**Kick-off: tracked underwater silt-cleaning robot**

Crews who clean fresh-water tanks, culverts and slow rivers now send divers or drain the site. They need a tracked robot, driven from shore, that loosens soft silt with a water jet and washes walls. Carrying the silt away stays with their own equipment. We expect to build 60 a year.

**Size and travel**
- At most 1,220 mm long. It must pass a 1,000 × 1,000 mm opening, loose shore cables aside.
- 130 kg ready to work, without payload.
- Carries 300 kg of tools, set low and central on top, up a 25° slope. At least 2.5 km/h on the level.
- At least 90 mm free under the body, however it is loaded.

**Cleaning**
- At least 8 m³/h, leaving at 15 m/s or more.
- The jet aims from 20° above level to 30° below.
- The operator ashore must see both the way ahead and what the jet hits.

**Water and supply**
- Gritty fresh water to 30 m deep, IP68.
- The 48 V battery (51 V in use) stays ashore, up to 50 m of cable away. The robot may draw 4.8 kW.
- The stop button or a cut control cable must stop all motion.

**Handling**
- One rope lowers and recovers it, even when dead. Design the lifting point for twice the robot's weight.
- The shore cable will snag. Allow a 1,200 N pull upward, astern or abeam, with nothing reaching the electrical connections.
- A failed travel drive must be exchanged on the bank without opening a sealed housing.

We are a sheet-metal and machining shop. At this volume there will be no dies or moulds made for our own parts, and assembly is by hand.

The designer's answer:

**What the loads say**

I plan on 450 kg for robot and payload. On 25° with 5% rolling drag, the tracks must push 450 × 9.81 × (0.423 + 0.045) = 2.07 kN. The frame must carry 3 kN on top. At 30 m every sealed housing sees 3 bar.

**A cage that floods**

The first choice is one dry hull or a wet body with small dry housings. A body 1,080 × 524 × 352 mm with sloped ends displaces about 190 litres. Sealed, it would lift with 190 kg and float a robot of this mass off its tracks. So the body floods, and the motors, cameras and electronics get sealed housings of their own.

Its top, end and side covers are 1.5 mm aluminium 5052, with hexagons 7 mm across at 9 mm pitch. They let water in and out and keep stones and branches off the machinery. A turret punch and a brake make them without special dies.

The load goes through a welded 304 frame: two 4 mm hull plates, box cross tubes, and a track beam on each side. Each of the two top tubes (50 × 30 × 4) takes 1,500 N over 511 mm, which gives 1,500 × 511 / 4 / 5,015 = 38 MPa. Gussets brace the four posts against side loads.

**Pump aboard, not ashore**

A shore pump would need 50 m of hose. At 10 m³/h in a 38 mm bore, that loses about 0.02 × 50 / 0.038 × 3.0 kPa = 79 kPa, and the robot drags a full hose. A bought 1.1 kW submersible pump therefore lies lengthwise in the cage on two saddles.

It is rated 10 m³/h at 2.2 bar. Through a 13 mm jet that is 21 m/s, with a reaction of 2.78 kg/s × 21 = 58 N.

**Tracks that stay on and wheels that give**

Bought rubber tracks 150 mm wide stand at 740 mm centres. Fixed road wheels would lift a whole side on one stone, so each of the eight wheels has its own arm and coil-over shock, with 39 mm of upward travel. The wheel discs are turned acetal in pairs that straddle the track's guide horns. Their bearings are stainless, behind lip seals that run on hardened sleeves.

The idler slides on acetal pads. A bolt drives it forward through a 40 N/mm spring with 22 mm of preload, or 880 N. A track link must rise 25 mm to pass a sprocket tooth.

**Two drives on one axis**

Motors elsewhere in the cage would need travel chains running in grit. Instead each sprocket sits on its own sealed drive, and the two drives lie end to end across the tail.

- **Torque needed:** 2.07 kN × 0.071 m / 2 = 73 N·m a side.
- **Torque given:** 4.8 N·m × 25 × 0.92 = 110 N·m, from a 1.5 kW motor and a planetary reducer.
- **Speed:** 120 rpm at 71 mm gives 3.2 km/h.
- **Holding:** the 5 N·m brake gives 125 N·m at the sprocket.

At the 160 N·m peak the track pulls 2.25 kN. With its own tension of about 490 N in each run, the sprocket sees about 3.1 kN, 110 mm outside the hull plate. That moment would bend a 4 mm plate. A pin on the drive's inner end therefore rests in a middle support, which takes about 1.3 kN. The outer output bearing carries 3.1 × 117.5 / 58 = 6.3 kN, against a rating of about 16 kN for a 6007.

From the water inward, the shaft has a silicon carbide face seal, an oil chamber and a lip seal. The housings are machined 6061, hard anodised, with radial O-rings. The sprocket is hardened 42CrMo4.

**Aiming the jet**

A motor on the tilt axis would stand exposed above the deck. I put a self-locking worm gearmotor inside the cage and run a 13-to-19-tooth chain up to the mast. That turns 17 N·m into about 24 N·m after the chain's losses. The jet acts 172 mm from the axis and asks for 58 × 0.172 = 10 N·m.

The mast tilts 30° each way. The nozzle's cone lies on a flat plate, so the jet already points 4° down when the mast is upright. Its range is 26° up to 34° down. One camera tilts with the jet and a second looks ahead through the front cover.

**Power, signals and a cable that snags**

At full rating the two drives take 72 A, the pump 27 A and the rest at most 5 A. A 2 × 35 mm² cable has 0.05 Ω over 50 m, so 51 V becomes 46 V and the draw is 104 × 46 = 4.8 kW. With 16 mm² the robot would get only about 40 V.

A thin second cable carries video, commands and two stop loops. Opening either loop drops the relay that feeds the contactor, pump relay and brakes. The drives lose power, the brakes close and the tilt stops.

The power cable's armour is potted in an anchor under a 12 mm bracket, and both cables hang slack from there to their plugs. An acetal bell mouth turns a level pull downward on a radius of three cable diameters. At 1,200 N upward the bracket's root sees 1,200 × 118 / 1,656 = 86 MPa.

A stay wire holds the cable's loop off the track. If it fouls, a nylon screw shears at 150 to 200 N.

The electronics sit in a milled 6061 box with an 8 mm lid. At 3 bar the lid sees about 0.45 × 0.3 × 184² / 8² = 71 MPa. Magnesium anodes, bonded to the box and both drives, protect their aluminium housings.

**Making 60 a year**

Frame plates are laser cut and tubes sawn, then welded and coated. Bushed bosses are reamed after welding, and each wheel hub's two bearing seats are bored in one pass, so weld distortion doesn't reach the bearings. The idler guides stay unmachined. Shims of 0.1 to 1.2 mm under the pads set the play to 0.4 mm. Round parts are turned, and the box and mast legs are milled.

We buy the tracks, motors, reducers, brakes, pump, shocks, bearings, seals, chain and connectors.

**Assembly and exchange**

1. Weld and coat the frame, and fit the idlers, arms and rollers.
2. Build, wire and leak-test each drive on the bench. Push it in through its hull plate, bolt it, and fit the sprocket.
3. Fit the tested electronics box, plug in the cables, and fit the tilt motor, pump, cameras and mast.
4. Fit the covers, then the nozzle hose, tracks and skirts.

A drive leaves the same way, after the rear cover, the belly pan, its skirt, track and sprocket. Two of its nuts are reached from below. Its plug and bonding lead come off, and its housing stays shut.

**Check against the brief**

- **Length 1,220 mm:** met with a new track, at about 1,200 over the lugs. Moving the idler out by more than about 18 mm for a stretched track would exceed it, so the take-up ends there and the track is renewed. The manual has the fitter measure from the skirt's front edge to the idler's middle: 49 mm with a new track, and 67 mm at most.
- **Opening 1,000 × 1,000 mm:** to be checked for driving through, once the hose has been moved as the cable snag below asks. It is 890 wide, and the present hose loop reaches about 850 high, or about 930 with the jet fully down. Missed for a hatch of that size in a tank's roof: hanging level, the robot is too long for it. It needs a second lifting eye at the tail, good for twice its weight and no further back than the tracks, to hang on end; the eye's place, and how the robot then settles on its tracks, have to be worked out.
- **130 kg:** missed. I estimate 150 kg, of which the frame is 37.5, the drives 26.5 and the tracks 23. Taking out 20 kg would need a lighter frame and drives, so my question to the buyer is whether 150 kg will do, plus what the tail eye will weigh.
- **300 kg up 25°:** met on torque. Grip on silt and tipping are to be tested. On the level the payload leaves about 7 mm of shock stroke, so the rear shocks will shut on a slope and lean the robot back by up to 4° more. Even with the payload's centre only 100 mm above the deck, the weight then acts close to the rear road wheels. These must move back, by a distance to be worked out for the loaded robot before any slope test. The payload pulls down the slope with 300 × 9.81 × 0.423 = 1.24 kN, which a wet deck can't be trusted to hold by friction. Four M10 bolts therefore tie it down, 400 mm apart across and 434 mm along, in bosses welded into the top tubes; with no payload they stay in and keep silt out of the threads. The payload must leave the deck's opening free for hose and cables. The model that follows doesn't have the rear wheels' new place, the tail eye or the hose's new way, and can't be released without them.
- **2.5 km/h:** met, 3.2.
- **90 mm free below:** met, 101 with every shock shut.
- **Jet flow and speed:** to be tested. The nozzle alone uses the pump's 2.2 bar at 10 m³/h, so hose losses will bring the flow below that.
- **Aim:** met on angle, 26° up and 34° down. Whether the 14 N·m that the jet leaves will bend the hose at both ends is to be tested.
- **View ahead and of the jet:** provided by the two cameras. Visibility in stirred silt is to be tested.
- **30 m, IP68:** to be tested. The lip seals are rated for 5 bar.
- **4.8 kW:** met, with no margin. Both drives at their peak would exceed it for seconds, so the controller sets their drivers' supply-current limits by the volts on board, for 72 × 46 = 3.3 kW together. With 32 × 46 = 1.5 kW for the pump and the rest, that makes 4.8 kW. A fixed limit in amperes wouldn't do, because a shorter cable leaves them more volts.
- **Stop:** provided by the loops and brakes, to be tested.
- **Lifting:** met. Twice the weight, 2,950 N, gives 2,950 × 128 / 3,120 = 121 MPa in the lug, and 2,950 × 511 / 4 / 5,015 = 75 MPa of bending in the top tube that carries it, with 2,950 × 153 / 2 / 9,568 = 24 MPa of twist; 304 yields at about 205 MPa. How level the robot hangs is to be tested. The brakes have no hand release, so a dead robot must be hoisted. The lug isn't meant to lift the bolted payload as well: 450 × 9.81 = 4,415 N would give 4,415 × 128 / 3,120 = 181 MPa, which leaves hardly any reserve. The payload must therefore come off before a lift. Whether a robot that dies under water must come up with its payload on is a question to the buyer.
- **Cable snag at 1,200 N:** met by calculation upward, astern and to the left. Against the same 205 MPa, the bracket's root sees 86 MPa upward, 1,200 × 50 / 1,656 = 36 MPa astern, and to the left 1,200 × 118 / 9,522 = 15 MPa of bending with about 20 MPa of twist. Missed to the right, where the hose's notch interrupts the bell mouth and the cable would press on the hose. The hose must come up clear of the bell mouth and out of the cable's way, so that the notch can go; its new way through the deck has to be worked out. With full payload the tracks can pull harder than that, up to 2 × 2.25 = 4.5 kN if they grip, so the driver must watch the cable. That alone doesn't protect it: before release, the bracket, bell mouth and anchor must be worked out for that pull. The controller can't simply hold the tracks to 1,200 N, because the loaded climb needs 2.07 kN.
- **Drive exchange:** met by the layout, but slow: the robot has to be propped up to take off the track and belly pan. Because hands go under it, it rests on four locking stands, whose 15 mm pins enter seats under the cross tubes that carry the track beams. The seats lie in the 33 mm between the hull's sides and the tracks, clear of track and pan. The stands come with the robot, since their posts may be no thicker than 24 mm there. The model has only their seats: the stands themselves still have to be designed, with feet for a soft bank, and until then nobody may reach under the robot.
- **60 a year without dies or moulds:** met by the processes chosen.

design.py (build123d, millimetres) builds the pieces and their assembly, and ends with product, the parts list, where each made piece names the folder of its shop programs. Part 1 of 5:

FILE: design.py
"""Tracked underwater silt-cleaning robot. x across (+x is its left), y rearward, z up."""

from collections import defaultdict
from math import acos, atan2, cos, degrees, dist, floor, hypot, pi, radians, sin, sqrt, tan

from build123d import *


# Cage
BODY_HALF_WIDTH = 262
BODY_HALF_LENGTH = 540
BODY_BOTTOM = 168
BODY_KNEE = 423
DECK = 520
FRONT_SLOPE = 133
REAR_SLOPE = 117
SEAM = 228
SEAM_GAP = 1.5
SKIN = 1.5
BEND_RADIUS = 2
DECK_FLANGE = 20
BORDER = 19
MESH_PITCH = 9
MESH_FLATS = 7
MESH_ROW = MESH_PITCH * sin(pi / 3)
HATCH_Y, HATCH_LENGTH, HATCH_WIDTH = 85, 280, 72
HOOD_SCREW_Y, PANEL_SCREW_Y = 239, 185
SCREW_ROWS = (505, 428, 351, 274)
HOOD_SIDE_SCREWS = [(HOOD_SCREW_Y, z) for z in SCREW_ROWS]
PANEL_SCREWS = [(k * PANEL_SCREW_Y, z) for k in (-1, 1) for z in SCREW_ROWS[1:]] + [(y, 490) for y in (-88, 0, 88)]
TOP_SCREW_X, TOP_SCREW_INSET = 91, 13
CHIN_SCREW_X, CHIN_SCREW_Z = 247, 180
COVER_SCREW, COVER_HOLE = 4, 5
COVER_IN = BODY_HALF_WIDTH - SKIN
COVER_GAP = 1  # each side, for weld and coat; a stuck-on washer fills it at each screw
CAMERA_OPENING = 74  # leaves 2 round the bezel, for the welded frame

# Running gear; sizes across count from the middle of a track
TRACK_X, TRACK_WIDTH = 370, 150
BAND, LUG_HEIGHT = 12, 22
EDGE_RIB, EDGE_RIB_PITCH = (17, 2, 1), 4.5  # length, width, height
RIDGE_FOOT, RIDGE_TOP, RIDGE_HEIGHT = 30, 20, 11
LUG_KNEE, TREAD_GROOVE, TREAD_PITCH, TREAD_GROOVES = 40, (1.8, 1), 4, 12  # a groove's width and depth
HORN_HEIGHT, HORN_X, HORN_WIDTH, LINK_RADIUS = 20, 15, 8, 9
TOOTH_POCKET = ((-4, 20, 38), (18, 16, 36))  # height, width and length of its mouth and of its floor
WHEEL_RADIUS, ROLLER_RADIUS, SPROCKET_RADIUS = 72, 47, 65
WHEEL_Z = WHEEL_RADIUS + BAND + LUG_HEIGHT
WHEEL_INNER, WHEEL_OUTER, WEB_INNER, WEB_OUTER = 23, 54, 30, 44
WHEEL_HOLE, WHEEL_HOLE_RADIUS = 22, 37
SLEEVE_BORE, SLEEVE_DIAMETER, SLEEVE_FLANGE = 20, 28, (48, 3)
KNURL_GRIP = 0.08  # of a sleeve in its disc, before the knurl is raised
CAP_DIMPLE, CAP_DIMPLE_RADIUS, CAP_DIMPLES = (2.5, 1.5), 9.5, 8
ROLLER_INNER, ROLLER_WEB = 36, 48
ROLLER_SLEEVE, ROLLER_FLANGE = 18, (30, 2)
ROLLER_HOLE, ROLLER_HOLE_RADIUS = 14, 26
HANGERS = (-247, 185)
WHEEL_SPREAD = 114.5
IDLER = (-545, 242)
SPROCKET = (448, 266)
ROLLER_Y, ROLLER_DENT = 115, 0.5
SPROCKET_POCKETS, SPROCKET_WIDTH, TOOTH_TIP, TOOTH_KNEE, TOOTH_TAPER = 8, 16, 81, 73, 3
SKIRT, SKIRT_TOP = 4, 292
SKIRT_SLOTS = [(first + 30.5 * k, 240) for first, count in ((-352, 14), (186, 5)) for k in range(count)]
SKIRT_SCREWS = [(-428, 265), (-416, 265), (-246, 172), (-233, 172), (-51, 283), (-25, 283), (161, 172), (174, 172), (300, 283), (331, 283)]
STANDOFF = 35

# Suspension
PIVOT_SPREAD, PIVOT_Z = 28, 154
ARM_HUB = (WHEEL_SPREAD - PIVOT_SPREAD, WHEEL_Z - PIVOT_Z)
ARM_EYE = (64, -6)
ARM_RELIEF, ARM_RELIEF_RADIUS = (40, 27), 20  # clears the shock's lower spring seat when the arm droops
ARM_HALF_GAP = 8
HUB_DIAMETER, HUB_HALF_LENGTH, AXLE_COLLAR = 56, 29, 4
SEAL_TRACK, SEAL_SLEEVE_END, SEAL_WIDTH = 25, 27.5, 7
END_PLAY = 0.3  # of a pair of bearings between its shoulders
BOSS_DIAMETER, BOSS_BORE, PIVOT_BOSS_LENGTH, ROLLER_BOSS_LENGTH = 24, 14, 37, 69
# Standing on land, the robot's weight has pushed each shock in by its sag; under water 4 of it remain
SHOCK_LENGTH, SHOCK_STROKE, SHOCK_SAG, SHOCK_LEAN = 140, 24, 6, 29
SHOCK_TOP = (ARM_EYE[0] - SHOCK_LENGTH * sin(radians(SHOCK_LEAN)), ARM_EYE[1] + SHOCK_LENGTH * cos(radians(SHOCK_LEAN)))
SHOCK_SEATS = (14, 108)
SHOCK_COIL, MIDDLE_SHOCK_COIL, TENSION_COIL = (35, 5.6), (32, 5), (25, 4.75)  # outside diameter and wire
SHOCK_BARREL, MIDDLE_SHOCK_BARREL = 21, 19  # the barrel guides the coil
CHEEK_FRONT = -440
GUIDE_FRONT, GUIDE_LENGTH = -487, 125
SLIDE_LENGTH, IDLER_TRAVEL, END_PLATE = 177, 25, 8
PAD, PAD_WIDTH, PAD_LENGTH, PAD_LEAD_IN, SEAM_GROOVE = 1.7, 24, 115, 1, (8, 0.7)
PAD_PEG, PEG_GRIP, PEG_LEAD_IN, PEG_SPACING, PEG_LENGTH, SHIM = 8, 0.06, 0.3, 80, 2.4, 0.6
TENSION_SPRING, SPRING_PRELOAD, RECOIL, SEAT_THICKNESS = 86, 22, 8, 4
TENSION_BOLT, TENSION_BLOCK = (10, 110), (25, 28)

# Frame
PLATE = 4
HULL_OUT = COVER_IN - COVER_GAP
HULL_IN = HULL_OUT - PLATE
CHEEK_IN = 20
# The horns of the sagging upper run pass 8 above the cheeks
CHEEK_BOTTOM, CHEEK_MIDDLE, CHEEK_NOSE, CHEEK_TOP, ROLLER_HUMP = 222, 253, 283, 290, 18
CLEARANCE = 140
OUTRIGGER, OUTRIGGER_Z = 40, 200
FRONT_TUBE_Y = -420
TAIL_FRONT, TAIL_REAR, TAIL_LOW, TAIL_HIGH = 385, 511, 190, 342
TAIL_TUBES = [(TAIL_FRONT, TAIL_LOW), (TAIL_REAR, TAIL_LOW), (TAIL_REAR, TAIL_HIGH)]
SUPPORT_BOSS_LENGTH = 24
SPACERS = [(-38, 250), (318, 250)]
TOP_TUBE = (50, 30)
GUSSET, GUSSET_WIDTH, GUSSET_TIP, GUSSET_DROP, GUSSET_LAP = 3, 30, 5, 180, 15
PAYLOAD_BOSS, PAYLOAD_X, PAYLOAD_INSET = (16, TOP_TUBE[1] + 4), 200, 11  # stands out below the tube for its weld
STAND_SEAT, STAND_SEAT_X = (16, 24, 20), 276  # bore, outside and height; between the hull and the track
POST_SLOT, POST_SLOT_Y, POST_SLOT_TOP, POST_SLOT_LENGTHS = 30, 212, 480, (190, 170)  # the rear one ends above the box's bearer
BEARER, BEARER_YS = 30, (218, 338)
ANODE, ANODE_X, ANODE_DROP, ANODE_SCREW = (120, 22, 24), 50, 17, 25
BOND_LUG, BOND_BARREL, BOND_REACH = 1, 5, 19
BELLY, BELLY_BEND, BELLY_FLAT, BELLY_SCREW_X = 3, 4, 275, 215
BELLY_BOTTOM = OUTRIGGER_Z - OUTRIGGER / 2 - STANDOFF - BELLY
SHELF = 6
TETHER_DIAMETER, DATA_DIAMETER = 20, 6
TETHER_AT, DATA_OFFSET, BRACKET = (118, HATCH_Y), 25, 12
DATA_AT = (TETHER_AT[0] - DATA_OFFSET, HATCH_Y)
ANCHOR_FLANGE, ANCHOR_LENGTH, ANCHOR_SCREW_RADIUS, ANCHOR_SCREW_ANGLE = 8, 40, 36, 60
FAIRLEAD_THROAT, FAIRLEAD_FLARE, FAIRLEAD_RIM, FAIRLEAD_FOOT, FAIRLEAD_SPIGOT, FAIRLEAD_PROUD = 11, 50, 62, 45, 19, 2
HOSE_NOTCH, DATA_SLOT = ((-68, -1), 37), 9
LUG, LIFTING_EYE, EYE_RADIUS, EYE_HOLE = 12, (HATCH_Y - 10, 495), 21, 22
TETHER_BRACKET_Z = DECK - SKIN - TOP_TUBE[1] - BRACKET
# Box sections: width, height, wall, corner radius
OUTRIGGER_SECTION = (OUTRIGGER, OUTRIGGER, 2.5, 4)
LIGHT_SECTION = (30, 30, 2, 3)
TOP_SECTION = (*TOP_TUBE, 4, 5)
GUIDE_SECTION = (2 * CHEEK_IN, 2 * CHEEK_IN, 2.5, 4)

# Track drive, with heights counted outward from the hull plate's outer face
CAN_RADIUS, CAN_BORE = 60, 50
FLANGE_RADIUS, FLANGE = 79, 10
DRIVE_BOLT_RADIUS, CAN_SCREW_RADIUS, REDUCER_SCREW_RADIUS, BRAKE_SCREW_RADIUS = 71, 55, 42, 30
OUTER_BEARING_Z, OIL_SEAL_Z, OIL_PLUG_Z, CUP_Z, NOSE_END, SEAL_FACE = 44, 61, 73, 78, 86, 88
NOSE_RADIUS, OIL_SEAL, CUP_RADIUS = 40, (35, 50), 29
SPROCKET_SHOULDER, SPROCKET_MIDDLE, SPROCKET_OUT = 100, TRACK_X - HULL_OUT, 138
SPROCKET_HUB, SPROCKET_HOLE, SPROCKET_HOLE_RADIUS, POCKET_FLANK, POCKET_MOUTH = 25, 24, 41, 10, 35
REDUCER_TOP, REDUCER_BOTTOM, SHIELD_BOTTOM = -18, -84, -98
REDUCER_RADIUS, REDUCER_PILOT, CAN_LAND = 48, (30, 3), 49
STACK_TOP, STACK_BOTTOM = -112, -156
BULKHEAD_TOP, CAN_END, BRAKE_TOP, BRAKE_BOTTOM, HOUSING_END, CAP_END = -172, -186, -190, -216, -238, -245
WAVE_SPRING, CAP_PIN = 2.5, (12, 13)
DRIVE_SOCKET_Z, DRIVE_SOCKET_FLAT, SOCKET_BOSS, BOSS_BLEND = -206, 74, 40, 11
BOND_SCREW_Z, BOND_TAP, BOND_PIN, BOND_PIN_ANGLE = -231, 12.5, (3, 8), 30
PHASE_HOLE, PHASE_HOLE_RADIUS, PROBE, PROBE_RADIUS = 10, 40, 4, 42
RING_GROOVE_ROOT, RING_GROOVE_WIDTH = 47.25, 4.7
DRIVE_RATIO = 25
# Keyways (DIN 6885): width, length, depth in the shaft, height of the middle, radius of the shaft
SPROCKET_KEYWAY = (8, 32, 4, 118, 15)
CARRIER_KEYWAY = (8, 32, 4, -34, 12.5)
SUN_KEYWAY = (5, 16, 3, -73, 7)
BRAKE_KEYWAY = (4, 12, 2.5, -200, 6)
MAST_KEYWAY = (5, 70, 3, 0, 7.5)

# Mast
MAST_Y, MAST_Z, TILT = -305, 550, 30
LEG_IN, LEG_PLATE, LEG_THICKNESS, LEG_HALF_WIDTH, LEG_HEIGHT = 22, 8, 16, 35, 146
RIB_X, RIB_WIDTH, RIB_BOTTOM, WINDOW_HALF, WINDOW_BOTTOM = 27, 10, 40, 19, 24
BLOCK_IN, BLOCK_THICKNESS, BLOCK_LIP, BLOCK_FOOT, BLOCK_SCREW = 40, 12, 1.5, 8, 31
TOP_PLATE, TOP_HALF_WIDTH, TOP_FRONT, TOP_REAR = 6, 54, -406, -259
MAST_TOP = MAST_Z + LEG_HEIGHT + TOP_PLATE
NOZZLE_TIP_Y, NOZZLE_LENGTH = -427, 194
CONE_START, CONE_END, CONE_SMALL, CONE_LARGE = 18, 172, 12.5, 23.5
NOZZLE_LEAN = degrees(atan2(CONE_LARGE - CONE_SMALL, CONE_END - CONE_START))
NOZZLE_TIP_Z = MAST_TOP + CONE_SMALL * cos(radians(NOZZLE_LEAN)) - CONE_START * sin(radians(NOZZLE_LEAN))
# Nozzle clamps: y, half the spacing of the screws, height of the ears' tops and of the crown above the plate
FRONT_CLAMP, REAR_CLAMP = (-386, 38, 30, 38), (-279, 43, 44, 54)
CLAMP_WIDTH, CLAMP_EAR = 18, 8
NOZZLE_DOWEL, DOWEL_DEPTH = (5, 10), 4.5
STAY_SCREW, STAY_TAB, STAY_TURN = (47, -266), (20, 12), 50
SHEAR_SCREW = 3
PIPE_THREAD, PIPE_PITCH = 47.8, 2.309  # G1 1/2
HOSE_BORE, HOSE_DIAMETER, HOSE_PITCH, COUPLING, TAIL_FLANGE, TAIL_END = 38, 46, 9, 33, 14, 54
BARB_CREST, BARB_PITCH, BARB_GAP, BARBS, HOSE_CLAMP_Z = 39.5, 6, 2, 5, 23
CHAIN_PITCH, CHAIN_LINKS, UPPER_TEETH, LOWER_TEETH = 9.525, 42, 19, 13  # ISO 606 06B-1
TILT_MOTOR_Z, TILT_FACE_X, TILT_SCREW = 426.5, -26, 28
SWITCH_OFFSET, SWITCH_SIZE, SWITCH_LENGTH, SWITCH_GAP = 47, 16, 26, 2
SWITCH_FACE = LEG_IN + SWITCH_GAP
SWITCH_SCREWS_X = (SWITCH_FACE + 8, SWITCH_FACE + 19)
VANE_REACH, VANE_SCREWS = (38, 58), [(k * 26, 17) for k in (-1, 1)]
LEAD_HOLE, LEAD_HOLE_DIAMETER, LEAD_SLOT = (68, MAST_Y + 33), 14, 7
MAST_PLATE_HALF, MAST_PLATE_FRONT, MAST_PLATE_GAP = 82, -364, 0.5
CHAIN_SLOT = (MAST_Y + 3, 26, 84)

# Cameras; heights count forward from the bezel's face
BEZEL_RADIUS, BEZEL_LENGTH, CAMERA_RADIUS, CAMERA_LENGTH = 35, 33, 31, 78
GLASS_FRONT, GLASS_BACK = -3, -8
CRADLE_BACK, CRADLE_SECTION, CRADLE_LENGTH, CRADLE_Z, CRADLE_SCREW_X = 37, (40, 12), 35, -52, 15
BAND_WIDTH, BAND_OFFSET, BAND_GROOVE, CRADLE_PAD = 9, 10.5, 1.5, 11
UPPER_CAMERA = (0, -426, MAST_Z + LEG_HEIGHT - CRADLE_BACK)
FRONT_CAMERA = (0, -BODY_HALF_LENGTH - 1, 370)

# Pump and electronics box
PUMP = (100, -490, 310)
PUMP_RADIUS, PUMP_LENGTH, U_BOLT_HALF_SPAN, U_BOLT_OFFSET = 65, 385, 69, -5
BOX_AT = (0, 278, 300)
BOX_LENGTH, BOX_WIDTH, BOX_HEIGHT, BOX_WALL, BOX_FLOOR, BOX_CORNER = 280, 200, 102, 8, 15, 12
BOX_END_WALL, BOX_RIM, BOX_RIM_HEIGHT, LID = 12, 12, 10, 8
LID_GROOVE_OFFSET, LID_GROOVE_DEPTH = 5.35, 2.7
LID_SCREWS = [(x, k * 106) for k in (-1, 1) for x in (-126, -63, 0, 63, 126)] + [(k * 146, y) for k in (-1, 1) for y in (-45, 45)]
BOX_SCREWS_X = (-100, 0, 100)
# Units on the box's floor: length, width, height, and their terminals, which stand on the top, or with a third number at that height on a side
UNITS = {
    "Motor driver": ((96, 56, 34), {"plus": (-28, 12), "minus": (-28, -12), "bus": (-41, 0), "U": (22, -16), "V": (22, -5), "W": (22, 6), "sensors": (22, 18)}),
    "Main contactor": ((40, 44, 56), {"in": (20, -14, 46), "out": (-8, 14), "coil": (-13, -14)}),
    "Fuse block": ((42, 56, 30), {"plus": (-13, -21), "minus": (0, -21), "5 A in": (13, -21), "left plus": (13, 21), "left minus": (13, -7), "right plus": (-13, -7), "right minus": (-13, 21),
                                  "pump plus": (17, -28, 23), "pump minus": (17, -28, 12), "converter plus": (-17, -28, 12), "converter minus": (-17, -28, 23)}),
    "Pump relay": ((30, 32, 36), {"in": (-15, 10, 23), "out": (9, -16, 21), "coil": (-7, -9)}),
    "Converter": ((66, 44, 24), {"plus": (12, 22, 12), "minus": (-12, 22, 19), "out": (-24, 22, 12)}),
    "Modem": ((44, 44, 16), {"port": (14, 22, 10)}),
}
# Their middles, and how they are turned
UNIT_PLACES = {
    "left driver": ("Motor driver", (74, 52), 0), "right driver": ("Motor driver", (-74, 52), 180), "contactor": ("Main contactor", (52, -26), 0), "fuses": ("Fuse block", (0, 52), 0),
    "pump relay": ("Pump relay", (104, -4), 0), "converter": ("Converter", (-76, -45), 0), "modem": ("Modem", (-12, -45), 0),
}
TERMINAL, BOX_PROBE, PROBE_PAD = (8, 6), (60, -76), (16, 4)
UNIT_EAR = 5
BOARD_AT, BOARD_SIZE, BOARD_HOLE_INSET, BOARD_POST = (-50, -38), (150, 90), 5, 35
BOARD_HOLES = [(i * (BOARD_SIZE[0] / 2 - BOARD_HOLE_INSET), j * (BOARD_SIZE[1] / 2 - BOARD_HOLE_INSET)) for i in (-1, 0, 1) for j in (-1, 1)]
# Watertight sockets in the front wall: thread, x, height
FRONT_PORTS = {
    "pump": (20, 106, 36), "data": (12, 10, 78), "upper camera": (12, -14, 78), "tilt motor": (12, -38, 78),
    "front camera": (12, -62, 78), "front switch": (12, -86, 78), "rear switch": (12, -110, 78),
}
# Those in the end walls take angled plugs: size, side, y, height, and the way along y that the cable leaves
DRIVE_SHELL, TETHER_SHELL = 25, 32
SIDE_PORTS = {"tether": (TETHER_SHELL, 1, -58, 66, -1), "left drive": (DRIVE_SHELL, 1, 52, 72, 1), "right drive": (DRIVE_SHELL, -1, 52, 72, 1)}
# For each size: the socket's square flange and the spacing of its M3 screws; the plug's head and boot
SOCKET_FLANGES, ANGLED_PLUGS = {DRIVE_SHELL: (36, 27), TETHER_SHELL: (44, 35)}, {DRIVE_SHELL: (28, 40), TETHER_SHELL: (36, 46)}
SOCKET_FLANGE, SOCKET_DEPTH, SOCKET_TAP, SOCKET_DRILL = 4, 18, 7.5, 9
# Keyed sockets on the board; those of the cables from outside stand behind their ports
SOCKETS = {name: (x - BOARD_AT[0], -31) for name, (d, x, _) in FRONT_PORTS.items() if d == 12} | {
    "converter": (-50, 33), "right driver": (-22, 33), "left driver": (16, 33), "modem": (42, 33), "contactor": (66, 8), "pump relay": (66, -10), "leak probe": (66, 25)}

# The tether in its spiral wrap, and the stay wire's two ferrules: places and directions
WRAP_DIAMETER, WRAP_PITCH = 22, 20
TETHER_WAY = [((*TETHER_AT, TETHER_BRACKET_Z + BRACKET + 1), (0, 0, 1)), ((178, 50, 556), (1, -0.58, 0)), ((266, 8, 536), (1, -0.3, -0.6)), ((405, -9, 425), (0.72, 0, -0.7)), ((466, 8, 352), (0.35, 0.3, -0.9)),
              ((480, 70, 196), (0.05, 0.3, -1)), ((510, 128, 58), (0.45, 0.45, -0.75)), ((595, 168, 13), (1, 0.05, -0.02)), ((700, 158, 12), (1, -0.12, 0))]
FERRULE_LENGTH = 11
FERRULES = [((75, -239, 693), (0.68, 0.48, -0.53)), ((378, -27, 465), (0.72, 0.35, -0.6))]

# Standard parts
THREAD_PITCH = {3: 0.5, 4: 0.7, 5: 0.8, 6: 1, 8: 1.25, 10: 1.5}
CAP_HEAD = {3: (5.5, 2.5), 4: (7, 3), 5: (8.5, 4), 6: (10, 5), 8: (13, 6)}
HEXAGON = {6: (10, 4, 5.2, 7), 8: (13, 5.3, 6.8, 9.2), 10: (16, 6.4, 8.4, 11.4)}  # flats, head, nut, lock nut
GLAND, GLAND_FLATS, GLAND_HEIGHT, GLAND_BORE = 12, 15, 22, 6.5
PORT_FLATS = {12: 16, 20: 24, DRIVE_SHELL: 30, TETHER_SHELL: 38}
PORT_THREAD, PORT_FLANGE, PORT_TOP, PLUG_SLEEVE = 8, 5, 17, (7, 22)
WHEEL_BEARING, OUTPUT_BEARING, ROTOR_BEARING, MAST_BEARING = (20, 47, 14), (35, 62, 14), (17, 35, 10), (12, 28, 8)
ON_FLOOR = (Align.CENTER, Align.CENTER, Align.MIN)
HANGING = (Align.CENTER, Align.CENTER, Align.MAX)
UP, DOWN, FORWARD, REARWARD, LEFT, RIGHT = Vector(0, 0, 1), Vector(0, 0, -1), Vector(0, -1, 0), Vector(0, 1, 0), Vector(1, 0, 0), Vector(-1, 0, 0)


# ---------------------------------------------------------------- shapes that many pieces share

def polar(radius, angle, centre=(0, 0)):
    return centre[0] + radius * cos(radians(angle)), centre[1] + radius * sin(radians(angle))


def bolt_circle(radius, count, start=0, centre=(0, 0)):
    return [polar(radius, start + 360 * k / count, centre) for k in range(count)]


def toward(a, b, length):
    return tuple(p + (q - p) * length / dist(a, b) for p, q in zip(a, b))


def half_section(*corners):
    """Corners (r, z) of a turned piece; a third number chamfers that corner."""
    points = []
    for before, corner, after in zip(corners[-1:] + corners[:-1], corners, corners[1:] + corners[:1]):
        here = corner[:2]
        points += [toward(here, before[:2], corner[2]), toward(here, after[:2], corner[2])] if len(corner) > 2 else [here]
    return points


def upright(points):
    """A half section, ready to be revolved about z."""
    with BuildSketch(Plane.XZ) as sketch:
        Polygon(*points)
    return sketch.sketch


def outline(*corners):
    """A face through corners (x, y); a third number rounds that corner."""
    with BuildSketch() as sketch:
        Polygon(*[corner[:2] for corner in corners])
        for x, y, radius in [corner for corner in corners if len(corner) > 2]:
            fillet(sketch.vertices().sort_by_distance((x, y, 0))[0], radius)
    return sketch.sketch


def mirrored(*corners):
    """The corners of the right half, and then those of the left."""
    return [*corners, *[(-corner[0], *corner[1:]) for corner in corners[::-1]]]


def wraps(wheels):
    """For a band round wheels (x, y, radius), counter-clockwise: each wheel with the angles at which the band meets and leaves it."""
    leave = [degrees(atan2(b[1] - a[1], b[0] - a[0]) - acos((a[2] - b[2]) / dist(a[:2], b[:2]))) for a, b in zip(wheels, wheels[1:] + wheels[:1])]
    return [(wheel[:2], wheel[2], meet, meet + (off - meet) % 360) for wheel, meet, off in zip(wheels, leave[-1:] + leave[:-1], leave)]


def band_face(wheels, grow=0):
    """What such a band encloses."""
    arcs = [[polar(radius + grow, angle, centre) for angle in (meet, (meet + off) / 2, off)] for centre, radius, meet, off in wraps(wheels)]
    with BuildSketch() as sketch:
        with BuildLine():
            for arc, following in zip(arcs, arcs[1:] + arcs[:1]):
                ThreePointArc(*arc)
                Line(arc[2], following[0])
        make_face()
    return sketch.sketch


def band_stations(wheels, count, cord=0):
    """Even steps along such a band, measured on its cords: the point on the wheels' side and the outward angle."""
    legs, turns = [], wraps(wheels)
    for (centre, radius, meet, off), (next_centre, next_radius, _, _) in zip(turns, turns[1:] + turns[:1]):
        a, b = polar(radius, off, centre), polar(next_radius, off, next_centre)
        legs += [(radians(off - meet) * (radius + cord), (centre, centre), radius, (meet, off)), (dist(a, b), (centre, next_centre), None, (off, a, b))]
    step, run, stations = sum(leg[0] for leg in legs) / count, 0, []
    for length, centres, radius, ends in legs:
        while len(stations) < count and (done := len(stations) * step - run) < length:
            angle = ends[0] + (ends[1] - ends[0]) * done / length if radius else ends[0]
            stations.append((polar(radius, angle, centres[0]) if radius else toward(ends[1], ends[2], done), angle))
        run += length
    return stations


def seat(bearing):
    """The radius of a bore that holds that bearing's outer ring, M7."""
    return (bearing[1] - 0.012) / 2


def sliding_seat(bearing):
    """The same for an outer ring that is pushed in by hand, H7."""
    return (bearing[1] + 0.024) / 2


def box_section(width, height, wall, radius):
    with BuildSketch() as sketch:
        RectangleRounded(width, height, radius)
        RectangleRounded(width - 2 * wall, height - 2 * wall, radius - wall, mode=Mode.SUBTRACT)
    return sketch.sketch


def keyway(width, length, depth, z, radius):
    """The floor of a shaft's keyway, on its +y side."""
    with BuildSketch(Plane((0, radius - depth, z), x_dir=(0, 0, 1), z_dir=(0, 1, 0))) as sketch:
        SlotOverall(length, width)
    return sketch.sketch


def hub_depth(way):
    """How far a hub's keyway reaches from the axis."""
    width, _, depth, _, radius = way
    return radius - depth + min(width, 7) + 0.3


def keyed_bore(way):
    with BuildSketch() as sketch:
        Circle(way[4])
        Rectangle(way[0], hub_depth(way), align=(Align.CENTER, Align.MIN))
    return sketch.sketch


# ---------------------------------------------------------------- cage

def mesh(x0, x1, y0, y1, keep=lambda x, y: True, rows_along_x=False):
    """Middles of the hexagons that lie whole in a field; their lines run along y, or else along x."""
    if rows_along_x:
        return [(x, y) for y, x in mesh(y0, y1, x0, x1, lambda y, x: keep(x, y))]
    lines = 2 * floor((x1 - x0 - MESH_PITCH) / MESH_ROW / 2) + 1
    steps = floor(2 * (y1 - y0 - MESH_FLATS) / MESH_PITCH) + 1
    x_first, y_first = (x0 + x1 - (lines - 1) * MESH_ROW) / 2, (y0 + y1 - (steps - 1) * MESH_PITCH / 2) / 2
    spots = [(x_first + i * MESH_ROW, y_first + j * MESH_PITCH / 2) for i in range(lines) for j in range(i % 2, steps, 2)]
    return [spot for spot in spots if keep(*spot)]


def perforated(edge, hexagons=(), holes=(), slots=(), rows_along_x=False):
    """A flat wall with its mesh, round holes (x, y, d) and slots (x, y, length, width, angle)."""
    inner = [Wire.make_polygon(bolt_circle(MESH_FLATS / sqrt(3), 6, 30 * rows_along_x, spot)) for spot in hexagons]
    with BuildSketch() as cuts:
        for x, y, d in holes:
            with Locations((x, y)):
                Circle(d / 2)
        for x, y, length, width, angle in slots:
            with Locations((x, y)):
                SlotOverall(length, width, angle)
    return Face(edge, inner + (cuts.wires() if holes or slots else []))


def folds(profile, thickness, radius):
    """For a sheet whose outside runs counter-clockwise through profile (y, z): each wall's plane, where its flat begins and ends, and the bend after it."""
    heading = [atan2(b[1] - a[1], b[0] - a[0]) for a, b in zip(profile, profile[1:])]
    turn = [(b - a) % (2 * pi) for a, b in zip(heading, heading[1:])] + [0]
    setback = [0] + [(radius + thickness) * tan(angle / 2) for angle in turn]
    planes = [Plane((0, *a), x_dir=(1, 0, 0), z_dir=(0, -sin(h), cos(h))) for a, h in zip(profile, heading)]
    return [(planes[k], setback[k], dist(profile[k], profile[k + 1]) - setback[k + 1], degrees(turn[k])) for k in range(len(planes))]


def wall_edge(half_width, start, end, notch=None):
    """A wall's rectangle, with a notch (half width, depth) in the middle of its first edge."""
    dent = [(-notch[0], start), (-notch[0], start + notch[1]), (notch[0], start + notch[1]), (notch[0], start)] if notch else []
    return Wire.make_polygon([(-half_width, start), *dent, (half_width, start), (half_width, end), (-half_width, end)])


def folded(profile, half_width, thickness, radius, cuts, notch=None):
    """That sheet as a solid; cuts holds, for each wall that has any, what perforated() takes."""
    solids = []
    for k, (plane, start, end, angle) in enumerate(folds(profile, thickness, radius)):
        wall = perforated(wall_edge(half_width, start, end, None if k else notch), **cuts.get(k, {}))
        solids.append(Solid.extrude(plane * wall, plane.z_dir * thickness))
        if angle:
            edge = Wire.make_polygon([plane.from_local_coords((x, end, z)) for x, z in ((-half_width, 0), (half_width, 0), (half_width, thickness), (-half_width, thickness))])
            solids.append(Solid.revolve(Face(edge), angle, Axis(plane.from_local_coords((0, end, thickness + radius)), plane.x_dir)))
    return solids[0].fuse(*solids[1:], glue=True)


HOOD_EDGE = -SEAM - SEAM_GAP / 2
# The front hood slides off past the mast, which stands on a plate of its own
HOOD_NOTCH = (MAST_PLATE_HALF + MAST_PLATE_GAP, HOOD_EDGE - MAST_PLATE_FRONT + MAST_PLATE_GAP)


def hood_profile(slope):
    return [(HOOD_EDGE, DECK), (slope - BODY_HALF_LENGTH, DECK), (-BODY_HALF_LENGTH, BODY_KNEE), (-BODY_HALF_LENGTH, BODY_BOTTOM)]


def hood_cuts(slope, front):
    """The walls of a hood are its top, its slope and its upright; each counts y from its rear or upper edge."""
    profile = hood_profile(slope)
    top, ramp, face = (dist(a, b) for a, b in zip(profile, profile[1:]))
    field = BODY_HALF_WIDTH - BORDER
    top_holes = [(k * TOP_SCREW_X, TOP_SCREW_INSET - SEAM_GAP / 2, COVER_HOLE) for k in (-1, 1)]
    face_holes = [(k * CHIN_SCREW_X, BODY_KNEE - CHIN_SCREW_Z, COVER_HOLE) for k in (-1, 1)]
    cuts = {
        0: dict(hexagons=mesh(-field, field, 26, top - BORDER), holes=top_holes),
        1: dict(hexagons=mesh(-field, field, BORDER, ramp - BORDER)),
        2: dict(hexagons=mesh(-field, field, BORDER, face - 26), holes=face_holes),
    }
    if front:
        lens = BODY_KNEE - FRONT_CAMERA[2]

        def beside_tab(x, y):
            return hypot(x, max(y - lens, 0)) > 55 + max(BORDER + 14 - y, 0)

        cuts[0]["hexagons"] = mesh(-field, field, 44, top - BORDER, lambda x, y: abs(x) > 90)
        cuts[2]["hexagons"] = [spot for spot in cuts[2]["hexagons"] if beside_tab(*spot)]
        face_holes.append((0, lens, CAMERA_OPENING))
    return cuts


def block_screws():
    return [(i * (BLOCK_IN + BLOCK_THICKNESS / 2), MAST_Y + j * BLOCK_SCREW) for i in (1, -1) for j in (-1, 1)]


def switch_screws():
    return [(x, MAST_Y + k * SWITCH_OFFSET) for k in (-1, 1) for x in SWITCH_SCREWS_X]


def make_front_hood():
    with BuildPart() as hood:
        add(folded(hood_profile(FRONT_SLOPE), COVER_IN, SKIN, BEND_RADIUS, hood_cuts(FRONT_SLOPE, True), HOOD_NOTCH), clean=False)
    return hood.part


def lead_way():
    """The leads of both switches and the camera are laid in from the side, with their plugs on; the front hood then shuts the slot"""
    with BuildSketch() as sketch:
        with Locations(LEAD_HOLE):
            Circle(LEAD_HOLE_DIAMETER / 2)
            Rectangle(MAST_PLATE_HALF, LEAD_SLOT, align=(Align.MIN, Align.CENTER))
    return sketch.sketch


def mast_plate():
    with BuildSketch() as blank:
        Polygon(*mirrored((MAST_PLATE_HALF, MAST_PLATE_FRONT), (MAST_PLATE_HALF, HOOD_EDGE)))
        add(lead_way(), mode=Mode.SUBTRACT)
    holes = [*[(*spot, 5.5) for spot in block_screws()], *[(*spot, 3.4) for spot in switch_screws()]]
    return blank.wire(), [], holes, [(0, CHAIN_SLOT[0], CHAIN_SLOT[2], CHAIN_SLOT[1], 90)]


def make_mast_plate():
    with BuildPart() as plate:
        extrude(perforated(*mast_plate()), SKIN, dir=(0, 0, 1))
    return plate.part


def make_rear_hood():
    # Its slope and upright are meshed like the front hood's
    with BuildPart() as hood:
        add(folded(hood_profile(REAR_SLOPE), COVER_IN, SKIN, BEND_RADIUS, hood_cuts(REAR_SLOPE, False)), clean=False)
    return hood.part


DECK_HALF_LENGTH = SEAM - SEAM_GAP / 2
DECK_PROFILE = [(BODY_HALF_WIDTH, DECK - DECK_FLANGE), (BODY_HALF_WIDTH, DECK), (-BODY_HALF_WIDTH, DECK), (-BODY_HALF_WIDTH, DECK - DECK_FLANGE)]


def deck_cuts():
    """The deck's own x is the robot's y."""
    fairlead = (HATCH_Y, BODY_HALF_WIDTH + TETHER_AT[0])  # the hatch ends in a round that the fairlead fills

    def clear_of_hatch(x, y):
        return hypot(x - HATCH_Y, max(abs(y - BODY_HALF_WIDTH) - (HATCH_LENGTH - HATCH_WIDTH) / 2, 0)) > HATCH_WIDTH / 2 + 32 and dist((x, y), fairlead) > FAIRLEAD_RIM + 14

    across = (30, 2 * BODY_HALF_WIDTH - 30)
    hexagons = mesh(-196, HATCH_Y - 25, *across, clear_of_hatch) + mesh(HATCH_Y + 25, 196, *across, clear_of_hatch)
    holes = [(i * (SEAM - TOP_SCREW_INSET), BODY_HALF_WIDTH + j * TOP_SCREW_X, COVER_HOLE) for i in (-1, 1) for j in (-1, 1)]
    holes += [(i * (SEAM - PAYLOAD_INSET), BODY_HALF_WIDTH + j * PAYLOAD_X, BOLT_HOLE) for i in (-1, 1) for j in (-1, 1)]
    return {1: dict(hexagons=hexagons, holes=[*holes, (*fairlead, 2 * FAIRLEAD_RIM + 4)], slots=[(HATCH_Y, BODY_HALF_WIDTH, HATCH_LENGTH, HATCH_WIDTH, 90)])}


def make_deck():
    with BuildPart() as deck:
        add(folded(DECK_PROFILE, DECK_HALF_LENGTH, SKIN, BEND_RADIUS, deck_cuts()), clean=False)
    return deck.part


NOTCH_HALF, NOTCH_TOP = OUTRIGGER / 2 + 3, OUTRIGGER_Z + OUTRIGGER / 2 + 3  # round the outriggers
ARCH_RADIUS = FLANGE_RADIUS + 2


def hood_side(front):
    """Edge, mesh and holes of a hood's flat side, in the robot's y and z."""
    way, slope = (-1, FRONT_SLOPE) if front else (1, REAR_SLOPE)
    rise = DECK - BODY_KNEE
    corners = [(-way * y, z) for y, z in hood_profile(slope)]
    seam = corners[0][0]
    if front:
        corners += [(HANGERS[0] - NOTCH_HALF, BODY_BOTTOM), (HANGERS[0] - NOTCH_HALF, NOTCH_TOP), (seam, NOTCH_TOP)]
    else:
        corners.append((seam, BODY_BOTTOM))
    with BuildSketch() as blank:
        Polygon(*corners)
        if not front:
            with Locations((SPROCKET[0], BODY_BOTTOM)):
                SlotCenterToCenter(2 * (SPROCKET[1] - BODY_BOTTOM), 2 * ARCH_RADIUS, 90, mode=Mode.SUBTRACT)

    def keep(y, z):
        under_slope = ((BODY_HALF_LENGTH - abs(y)) * rise - (z - BODY_KNEE) * slope) / hypot(rise, slope) > BORDER + 3
        if front:
            return under_slope and (y < HANGERS[0] - NOTCH_HALF - BORDER or z > NOTCH_TOP + BORDER)
        return under_slope and hypot(y - SPROCKET[0], max(z - SPROCKET[1], 0)) > ARCH_RADIUS + BORDER

    ends = sorted((way * (SEAM + 28), way * (BODY_HALF_LENGTH - BORDER)))
    hexagons = mesh(*ends, BODY_BOTTOM + 26, DECK - BORDER, keep, rows_along_x=True)
    return blank.wire(), hexagons, [(way * y, z, COVER_HOLE) for y, z in HOOD_SIDE_SCREWS]


def make_front_hood_side():
    with BuildPart() as side:
        extrude(perforated(*hood_side(True), rows_along_x=True), SKIN, dir=(0, 0, 1), clean=False)
    return side.part


def make_rear_hood_side():
    with BuildPart() as side:
        extrude(perforated(*hood_side(False), rows_along_x=True), SKIN, dir=(0, 0, 1), clean=False)
    return side.part


def side_panel():
    top, rear = DECK - DECK_FLANGE - SEAM_GAP, HANGERS[1]
    notch = [(rear - NOTCH_HALF, BODY_BOTTOM), (rear - NOTCH_HALF, NOTCH_TOP), (DECK_HALF_LENGTH, NOTCH_TOP)]
    corners = [(DECK_HALF_LENGTH, top), (-DECK_HALF_LENGTH, top), (-DECK_HALF_LENGTH, NOTCH_TOP), (HANGERS[0] + NOTCH_HALF + 8, NOTCH_TOP), (HANGERS[0] + NOTCH_HALF + 8, BODY_BOTTOM), *notch]
    return Wire.make_polygon(corners), mesh(-172, 172, NOTCH_TOP + BORDER, 480, rows_along_x=True), [(y, z, COVER_HOLE) for y, z in PANEL_SCREWS]


def make_side_panel():
    with BuildPart() as panel:
        extrude(perforated(*side_panel(), rows_along_x=True), SKIN, dir=(0, 0, 1), clean=False)
    return panel.part


BELLY_END = BODY_HALF_LENGTH - SKIN
BELLY_LIP = 190
BELLY_PROFILE = [(-BELLY_END, BELLY_LIP), (-BELLY_END, BODY_BOTTOM), (-BELLY_FLAT, BELLY_BOTTOM), (BELLY_FLAT, BELLY_BOTTOM), (BELLY_END, BODY_BOTTOM), (BELLY_END, BELLY_LIP)]
CLINCH_HOLE = 5.4
CLINCH_PLACES = {k: [Plane((i * CHIN_SCREW_X, k * (BELLY_END - BELLY), CHIN_SCREW_Z), z_dir=(0, -k, 0)) for i in (-1, 1)] for k in (-1, 1)}


def belly_cuts():
    drains = [dict(slots=[(60 * k, y, 80, 12, 90) for k in (-2, -1, 0, 1, 2) for y in ys]) for ys in ((70, 190), (130, 275, 390), (75, 195))]
    drains[1]["holes"] = [(k * BELLY_SCREW_X, y + BELLY_FLAT, COVER_HOLE) for k in (-1, 1) for y in HANGERS]
    return dict(enumerate(drains, 1))


def belly_inside(y):
    """The height of the pan's upper face on its ramps."""
    slope = (BODY_BOTTOM - BELLY_BOTTOM) / (BELLY_END - BELLY_FLAT)
    return BELLY_BOTTOM + slope * (abs(y) - BELLY_FLAT) + BELLY * hypot(1, slope)


def make_belly_pan():
    # Bears on the lower edges of both hull plates, and drains as the robot is lifted out
    with BuildPart() as pan:
        add(folded(BELLY_PROFILE, HULL_OUT, BELLY, BELLY_BEND, belly_cuts()))
        with Locations(*CLINCH_PLACES[-1], *CLINCH_PLACES[1]):
            Hole(CLINCH_HOLE / 2, BELLY + 1)
    return pan.part


def make_skirt():
    with BuildPart() as skirt:
        with BuildSketch():
            add(outline((-496, 255, 4), (-496, 200, 4), (-458, 165, 20), (-358, 202, 95), (-255, 117, 70), (-130, 206, 72), (-41, 118, 45),
                        (68, 205, 68), (183, 120, 68), (296, 198, 75), (396, 175, 9), (359, SKIRT_TOP, 7), (-415, SKIRT_TOP, 8)))
            with Locations((ROLLER_Y - 2, 319)):
                Circle(59, mode=Mode.SUBTRACT)
            with Locations(*SKIRT_SLOTS):
                SlotOverall(31, 6, 90, mode=Mode.SUBTRACT)
            for start in (25, 205):
                SlotArc(Edge.make_circle(19, Plane((-450, 220, 0)), start, start + 130), 6, mode=Mode.SUBTRACT)
            with Locations(*SKIRT_SCREWS):
                Circle(COVER_HOLE / 2, mode=Mode.SUBTRACT)
        extrude(amount=SKIRT)
    return skirt.part


# ---------------------------------------------------------------- running gear

TRACK_WHEELS = [(*SPROCKET, SPROCKET_RADIUS), (*IDLER, WHEEL_RADIUS), (HANGERS[0] - WHEEL_SPREAD, WHEEL_Z, WHEEL_RADIUS), (HANGERS[1] + WHEEL_SPREAD, WHEEL_Z, WHEEL_RADIUS)]
TRACK_LINKS = 46
_, _, SPROCKET_PHASE, TOP_RUN = wraps(TRACK_WHEELS)[0]
# The return roller carries the upper run, and dents its rubber
ROLLER = (ROLLER_Y, SPROCKET[1] + (SPROCKET_RADIUS + ROLLER_DENT - ROLLER_RADIUS - (ROLLER_Y - SPROCKET[0]) * cos(radians(TOP_RUN))) / sin(radians(TOP_RUN)))


def track_lug():
    """One chevron, with grooves in its tread and a fan of them on its outer end: x across, y along the track, z out from the band's inside."""
    def spine(x):
        return 12 - (LUG_KNEE - x) / 2 if x < LUG_KNEE else 12 - (x - LUG_KNEE) * 0.6

    def chevron(z, inner, outer, half):
        xs = (inner, LUG_KNEE, outer)
        return Face(Wire.make_polygon([(x, spine(x) - half, z) for x in xs] + [(x, spine(x) + half, z) for x in xs[::-1]]))

    foot, tread = (BAND / 2, 2, TRACK_WIDTH / 2 - 0.2, 19), (BAND + LUG_HEIGHT, 9, 64, 7)
    width, depth = TREAD_GROOVE
    with BuildPart() as lug:
        loft([chevron(*foot), chevron(*tread)], ruled=True)
        with Locations((LUG_KNEE - TREAD_PITCH, 0, tread[0])), GridLocations(TREAD_PITCH, 0, TREAD_GROOVES, 1):
            Box(width, 60, 2 * depth, mode=Mode.SUBTRACT)
        for across_end in (-0.55, 0, 0.55):
            low, high = (Vector(outer, spine(outer) + across_end * half, z) for z, _, outer, half in (foot, tread))
            with Locations(Plane(high, x_dir=REARWARD.cross(high - low), z_dir=high - low).offset(2)):
                Box(1.6 * depth, width, LUG_HEIGHT + 2, align=HANGING, mode=Mode.SUBTRACT)
    return lug.solid()


def make_track():
    lug = track_lug()
    # Each drive link is a bar for the sprocket between two horns that guide the wheels
    with BuildPart() as horn:
        for k in (-1, 1):
            loft([Pos(k * HORN_X, 0, z) * Face.make_rect(width, length) for z, width, length in ((BAND / 2, HORN_WIDTH, 30), (-HORN_HEIGHT, HORN_WIDTH - 3, 12))], ruled=True)
        Cylinder(LINK_RADIUS, 2 * HORN_X, rotation=(0, 90, 0))
        # Its cross member lies in the band, and shows as three ribs at each inner edge
        with Locations((0, 0, BAND / 4)):
            Box(TRACK_WIDTH - 2, 2 * EDGE_RIB_PITCH + EDGE_RIB[1], BAND / 4)
        with Locations((0, 0, -EDGE_RIB[2])), GridLocations(TRACK_WIDTH - 2 - EDGE_RIB[0], EDGE_RIB_PITCH, 2, 3):
            Box(*EDGE_RIB[:2], BAND / 4, align=ON_FLOOR)
    # Between two links, a pocket under the ridge takes a tooth of the sprocket
    with BuildPart() as pocket:
        loft([Pos(0, 0, z) * Face.make_rect(width, length) for z, width, length in TOOTH_POCKET], ruled=True)
    with BuildPart() as ridge:
        extrude(Plane.YZ * (band_face(TRACK_WHEELS, BAND + RIDGE_HEIGHT) - band_face(TRACK_WHEELS, BAND / 2)), RIDGE_FOOT / 2, both=True)
        for end in (0, -1):
            side = ridge.faces().sort_by(Axis.X)[end]
            chamfer(side.outer_wire().edges(), RIDGE_HEIGHT - 1, (RIDGE_FOOT - RIDGE_TOP) / 2, reference=side)
    places = [Plane((0, *point), x_dir=(1, 0, 0), z_dir=(0, *polar(1, angle))).location for point, angle in band_stations(TRACK_WHEELS, 2 * TRACK_LINKS, BAND / 2)]
    links, gaps = places[::2], places[1::2]
    lugs = [link * Rot(0, 0, turn) * lug for link in links for turn in (0, 180)]
    # Where the track leaves the floor, its lugs are pressed flat
    lugs = [one.split(Plane.XY) if one.bounding_box().min.Z < -0.01 else one for one in lugs]
    with BuildPart() as track:
        with BuildSketch(Plane.YZ):
            add(band_face(TRACK_WHEELS, BAND))
            add(band_face(TRACK_WHEELS), mode=Mode.SUBTRACT)
        extrude(amount=TRACK_WIDTH / 2, both=True)
        add([ridge.solid(), *lugs])
        add([gap * pocket.solid() for gap in gaps], mode=Mode.SUBTRACT)
        add([link * horn.solid() for link in links])
    return track.part


SLEEVE_SHOULDER = WEB_INNER + SLEEVE_FLANGE[1]

WHEEL_SECTION = half_section(
    (SLEEVE_DIAMETER / 2, SLEEVE_SHOULDER, 0.6), (SLEEVE_FLANGE[0] / 2 + 0.2, SLEEVE_SHOULDER), (SLEEVE_FLANGE[0] / 2 + 0.2, WEB_INNER), (56, WEB_INNER), (60, WHEEL_INNER), (WHEEL_RADIUS, WHEEL_INNER, 2),
    (WHEEL_RADIUS, WHEEL_OUTER, 2), (62, WHEEL_OUTER), (56, WEB_OUTER), (SLEEVE_DIAMETER / 2, WEB_OUTER))
# The sleeve is pressed into the disc by a straight knurl, and takes the screw's pull; its boss runs in the hub's mouth, and keeps grit from the seal
SLEEVE_BOSS = WHEEL_BEARING[1] / 2 - 0.5
WHEEL_KNURL, ROLLER_KNURL = SLEEVE_DIAMETER + KNURL_GRIP, ROLLER_SLEEVE + KNURL_GRIP
SLEEVE_SECTION = half_section(
    (SLEEVE_BORE / 2, SEAL_SLEEVE_END, 0.3), (SLEEVE_BOSS, SEAL_SLEEVE_END, 0.3), (SLEEVE_BOSS, WEB_INNER), (SLEEVE_FLANGE[0] / 2, WEB_INNER, 0.3), (SLEEVE_FLANGE[0] / 2, SLEEVE_SHOULDER),
    (WHEEL_KNURL / 2, SLEEVE_SHOULDER), (WHEEL_KNURL / 2, WEB_OUTER, 0.5), (SLEEVE_BORE / 2, WEB_OUTER))
ROLLER_SHOULDER, ROLLER_AXLE_END = ROLLER_INNER + ROLLER_FLANGE[1], ROLLER_WEB - 3.5
ROLLER_SECTION = half_section(
    (ROLLER_SLEEVE / 2, ROLLER_SHOULDER, 0.6), (ROLLER_FLANGE[0] / 2 + 0.2, ROLLER_SHOULDER), (ROLLER_FLANGE[0] / 2 + 0.2, ROLLER_INNER), (ROLLER_RADIUS, ROLLER_INNER, 1.5),
    (ROLLER_RADIUS, WHEEL_OUTER, 1.5), (41, WHEEL_OUTER), (37, ROLLER_WEB), (ROLLER_SLEEVE / 2, ROLLER_WEB))
# The roller's sleeve is a knurled cup: the screw clamps its floor to the axle's end, and no plastic lies in that stack
ROLLER_SLEEVE_SECTION = half_section(
    (6, ROLLER_INNER, 0.3), (ROLLER_FLANGE[0] / 2, ROLLER_INNER, 0.3), (ROLLER_FLANGE[0] / 2, ROLLER_SHOULDER), (ROLLER_KNURL / 2, ROLLER_SHOULDER),
    (ROLLER_KNURL / 2, ROLLER_WEB, 0.5), (3.3, ROLLER_WEB), (3.3, ROLLER_AXLE_END), (6, ROLLER_AXLE_END))
BEARING_END = AXLE_COLLAR + WHEEL_BEARING[2]


def seal_sleeve_section(stock=0):
    """The lip's hardened track. It enters the seal with its taper, and passes the screw's pull from the wheel's sleeve to the bearing's inner ring."""
    bore, track = SLEEVE_BORE / 2 - stock, SEAL_TRACK / 2 + stock
    return half_section((bore, BEARING_END, 0.2 + stock), (SEAL_TRACK / 2 - 1.2, BEARING_END), (track, BEARING_END + 3 + 2.5 * stock), (track, SEAL_SLEEVE_END, 0.2 + stock), (bore, SEAL_SLEEVE_END))


def make_seal_sleeve():
    with BuildPart() as sleeve:
        revolve(upright(seal_sleeve_section()), Axis.Z)
    return sleeve.part


def make_roller_sleeve():
    with BuildPart() as sleeve:
        revolve(upright(ROLLER_SLEEVE_SECTION), Axis.Z)
    return sleeve.part


def make_wheel_disc():
    with BuildPart() as disc:
        revolve(upright(WHEEL_SECTION), Axis.Z)
        with PolarLocations(WHEEL_HOLE_RADIUS, 6):
            Hole(WHEEL_HOLE / 2)
    return disc.part


def make_wheel_sleeve():
    with BuildPart() as sleeve:
        revolve(upright(SLEEVE_SECTION), Axis.Z)
    return sleeve.part


def make_roller_disc():
    with BuildPart() as disc:
        revolve(upright(ROLLER_SECTION), Axis.Z)
        with PolarLocations(ROLLER_HOLE_RADIUS, 6, 15):
            Hole(ROLLER_HOLE / 2)
    return disc.part


CAP_SEAT = 4.5
HUB_CAP_SECTION = half_section((3.3, 0), (17, 0), (17, CAP_SEAT + 1, 1), (13, CAP_SEAT + 1), (12, CAP_SEAT), (6.72, CAP_SEAT), (3.3, CAP_SEAT - 3.42))


def make_hub_cap():
    with BuildPart() as cap:
        revolve(upright(HUB_CAP_SECTION), Axis.Z)
        with Locations((0, 0, CAP_SEAT)), PolarLocations(CAP_DIMPLE_RADIUS, CAP_DIMPLES):
            Hole(CAP_DIMPLE[0] / 2, CAP_DIMPLE[1])
    return cap.part


def both_ends(*corners):
    """The half section of a piece that is the same at both ends, from the corners of its upper half."""
    return half_section(*corners, *[(c[0], -c[1], *c[2:]) for c in corners[::-1]])


AXLE_TAP = 15
AXLE_END = WEB_OUTER - 0.5
# Seats of k5 for the 6204 bearings; the sleeves slide on beyond them
WHEEL_AXLE_SECTION = both_ends((0, AXLE_END), (SLEEVE_BORE / 2 - 0.02, AXLE_END, 0.8), (SLEEVE_BORE / 2 - 0.02, BEARING_END), (10.005, BEARING_END - 0.5), (10.005, AXLE_COLLAR), (12.5, AXLE_COLLAR, 0.3))
ROLLER_AXLE_SECTION = both_ends((0, ROLLER_AXLE_END), (5.98, ROLLER_AXLE_END, 0.5))


def tapped_axle(points, end):
    with BuildPart() as axle:
        revolve(upright(points), Axis.Z)
        with Locations(Pos(0, 0, end), Pos(0, 0, -end) * Rot(180, 0, 0)):
            Hole(3, AXLE_TAP)
            Hole(2.5, AXLE_TAP + 3)
    return axle.part


def make_wheel_axle():
    return tapped_axle(WHEEL_AXLE_SECTION, AXLE_END)


def make_roller_axle():
    return tapped_axle(ROLLER_AXLE_SECTION, ROLLER_AXLE_END)


CIRCLIP, CIRCLIP_GROOVE = 1.75, 1.85
CIRCLIP_Z = BEARING_END + END_PLAY / 2 - (CIRCLIP_GROOVE - CIRCLIP)
HUB_SEAT, CIRCLIP_ROOT = sliding_seat(WHEEL_BEARING), 24.75


def hub_section(stock=0):
    # Two DIN 472 grooves
    bore, groove = HUB_SEAT - stock, CIRCLIP_Z + CIRCLIP_GROOVE
    return both_ends((HUB_DIAMETER / 2, HUB_HALF_LENGTH, 0.5), (bore, HUB_HALF_LENGTH, 0.8 + stock), (bore, groove), (CIRCLIP_ROOT, groove), (CIRCLIP_ROOT, CIRCLIP_Z), (bore, CIRCLIP_Z))


def make_wheel_hub():
    with BuildPart() as hub:
        revolve(upright(hub_section()), Axis.Z)
    return hub.part


def boss_section(length):
    return both_ends((BOSS_DIAMETER / 2, length / 2, 0.5), (BOSS_BORE / 2, length / 2, 0.5))


def make_pivot_boss():
    with BuildPart() as boss:
        revolve(upright(boss_section(PIVOT_BOSS_LENGTH)), Axis.Z)
    return boss.part


def make_roller_boss():
    with BuildPart() as boss:
        revolve(upright(boss_section(ROLLER_BOSS_LENGTH)), Axis.Z)
    return boss.part


def make_support_boss():
    with BuildPart() as boss:
        revolve(upright(boss_section(SUPPORT_BOSS_LENGTH)), Axis.Z)
    return boss.part


WELD_PLAY = 0.2


def make_arm_plate():
    with BuildPart() as plate:
        with BuildSketch():
            add(band_face([(0, 0, 21), (*ARM_HUB, 35), (*ARM_EYE, 10)]))
            for spot, diameter in (((0, 0), BOSS_DIAMETER), (ARM_HUB, HUB_DIAMETER), (ARM_EYE, 8)):
                with Locations(spot):
                    Circle((diameter + WELD_PLAY) / 2, mode=Mode.SUBTRACT)
            with Locations(ARM_RELIEF):
                Circle(ARM_RELIEF_RADIUS, mode=Mode.SUBTRACT)
        extrude(amount=PLATE)
    return plate.part


SLIDE_START, PAD_MIDDLE = 22, SLIDE_LENGTH - 2 - PAD_LENGTH / 2
# The slide's four walls, about the middle of their pads
SLIDE_WALLS = [Plane(way * LIGHT_SECTION[0] / 2 + UP * PAD_MIDDLE, x_dir=UP, z_dir=way) for way in (LEFT, REARWARD, RIGHT, FORWARD)]


def make_idler_slide():
    with BuildPart() as slide:
        extrude(Pos(0, 0, SLIDE_START) * box_section(*LIGHT_SECTION), SLIDE_LENGTH - SLIDE_START)
        Cylinder(HUB_DIAMETER / 2, 2 * LIGHT_SECTION[0], rotation=(90, 0, 0), mode=Mode.SUBTRACT)  # coped to the hub
        with Locations(*SLIDE_WALLS), GridLocations(PEG_SPACING, 0, 2, 1):
            Hole(PAD_PEG / 2, LIGHT_SECTION[2] + 1)
    return slide.part


def make_guide_pad():
    """Its back lies on z = 0, with two pegs that are pressed into the slide. The groove passes over the seam in the guide's bore."""
    with BuildPart() as pad:
        Box(PAD_LENGTH, PAD_WIDTH, PAD, align=ON_FLOOR)
        chamfer(pad.edges().filter_by(Axis.Y).group_by(Axis.Z)[-1], PAD_LEAD_IN)
        with Locations((0, 0, PAD)):
            Box(PAD_LENGTH, *SEAM_GROOVE, align=HANGING, mode=Mode.SUBTRACT)
        with GridLocations(PEG_SPACING, 0, 2, 1):
            Cylinder((PAD_PEG + PEG_GRIP) / 2, PEG_LENGTH, align=HANGING)
        chamfer(pad.edges().group_by(Axis.Z)[0], PEG_LEAD_IN)
    return pad.part


def make_guide_shim():
    """Under each pad. Its gauge is picked from 0.1 to 1.2 once the welded guide is measured, so that the slide has 0.4 of play."""
    with BuildPart() as shim:
        with BuildSketch():
            RectangleRounded(PAD_LENGTH, PAD_WIDTH, 1)
            with GridLocations(PEG_SPACING, 0, 2, 1):
                Circle(PAD_PEG / 2 + 0.25, mode=Mode.SUBTRACT)
        extrude(amount=SHIM)
    return shim.part


def make_tension_block():
    with BuildPart() as block:
        Box(TENSION_BLOCK[0], TENSION_BLOCK[0], TENSION_BLOCK[1], align=ON_FLOOR)
        Hole(TENSION_BOLT[0] / 2)  # M10
    return block.part


# The two stems guide the spring round the bolt. They meet under a hard pull, at 14 of slack, or 48 with both end shocks shut too; the track needs 57 to jump a tooth
STEM_END, BOLT_HOLE = SEAT_THICKNESS + (TENSION_SPRING - RECOIL) / 2, 11
SEAT_SECTION = half_section((BOLT_HOLE / 2, 0), (12.5, 0, 0.8), (12.5, SEAT_THICKNESS, 0.3), (7.5, SEAT_THICKNESS), (7.5, STEM_END, 0.4), (BOLT_HOLE / 2, STEM_END))


def make_spring_seat():
    with BuildPart() as seat:
        revolve(upright(SEAT_SECTION), Axis.Z)
    return seat.part


def make_coil(outside, wire, length):
    return make_ring(outside - 2 * wire, outside, length)


def make_shock_body(seat, barrel):
    """The upper eye is the origin; the rod leaves toward -z."""
    with BuildPart() as body:
        revolve(upright(half_section((0, -6), (6, -6), (6, -10), (seat / 2, -10, 1), (seat / 2, -SHOCK_SEATS[0]), (barrel / 2, -SHOCK_SEATS[0]), (barrel / 2, -77 - SHOCK_SAG, 1),
                                     (4.05, -77 - SHOCK_SAG), (4.05, -74 - SHOCK_SAG), (7.5, -74 - SHOCK_SAG), (7.5, SHOCK_STROKE - 68), (0, SHOCK_STROKE - 68))), Axis.Z)
        Cylinder(9, 14, rotation=(0, 90, 0))
        Cylinder(7, 2 * CHEEK_IN - 0.6, rotation=(0, 90, 0))
        Cylinder(4.03, 2 * CHEEK_IN, rotation=(0, 90, 0), mode=Mode.SUBTRACT)
    return body.part
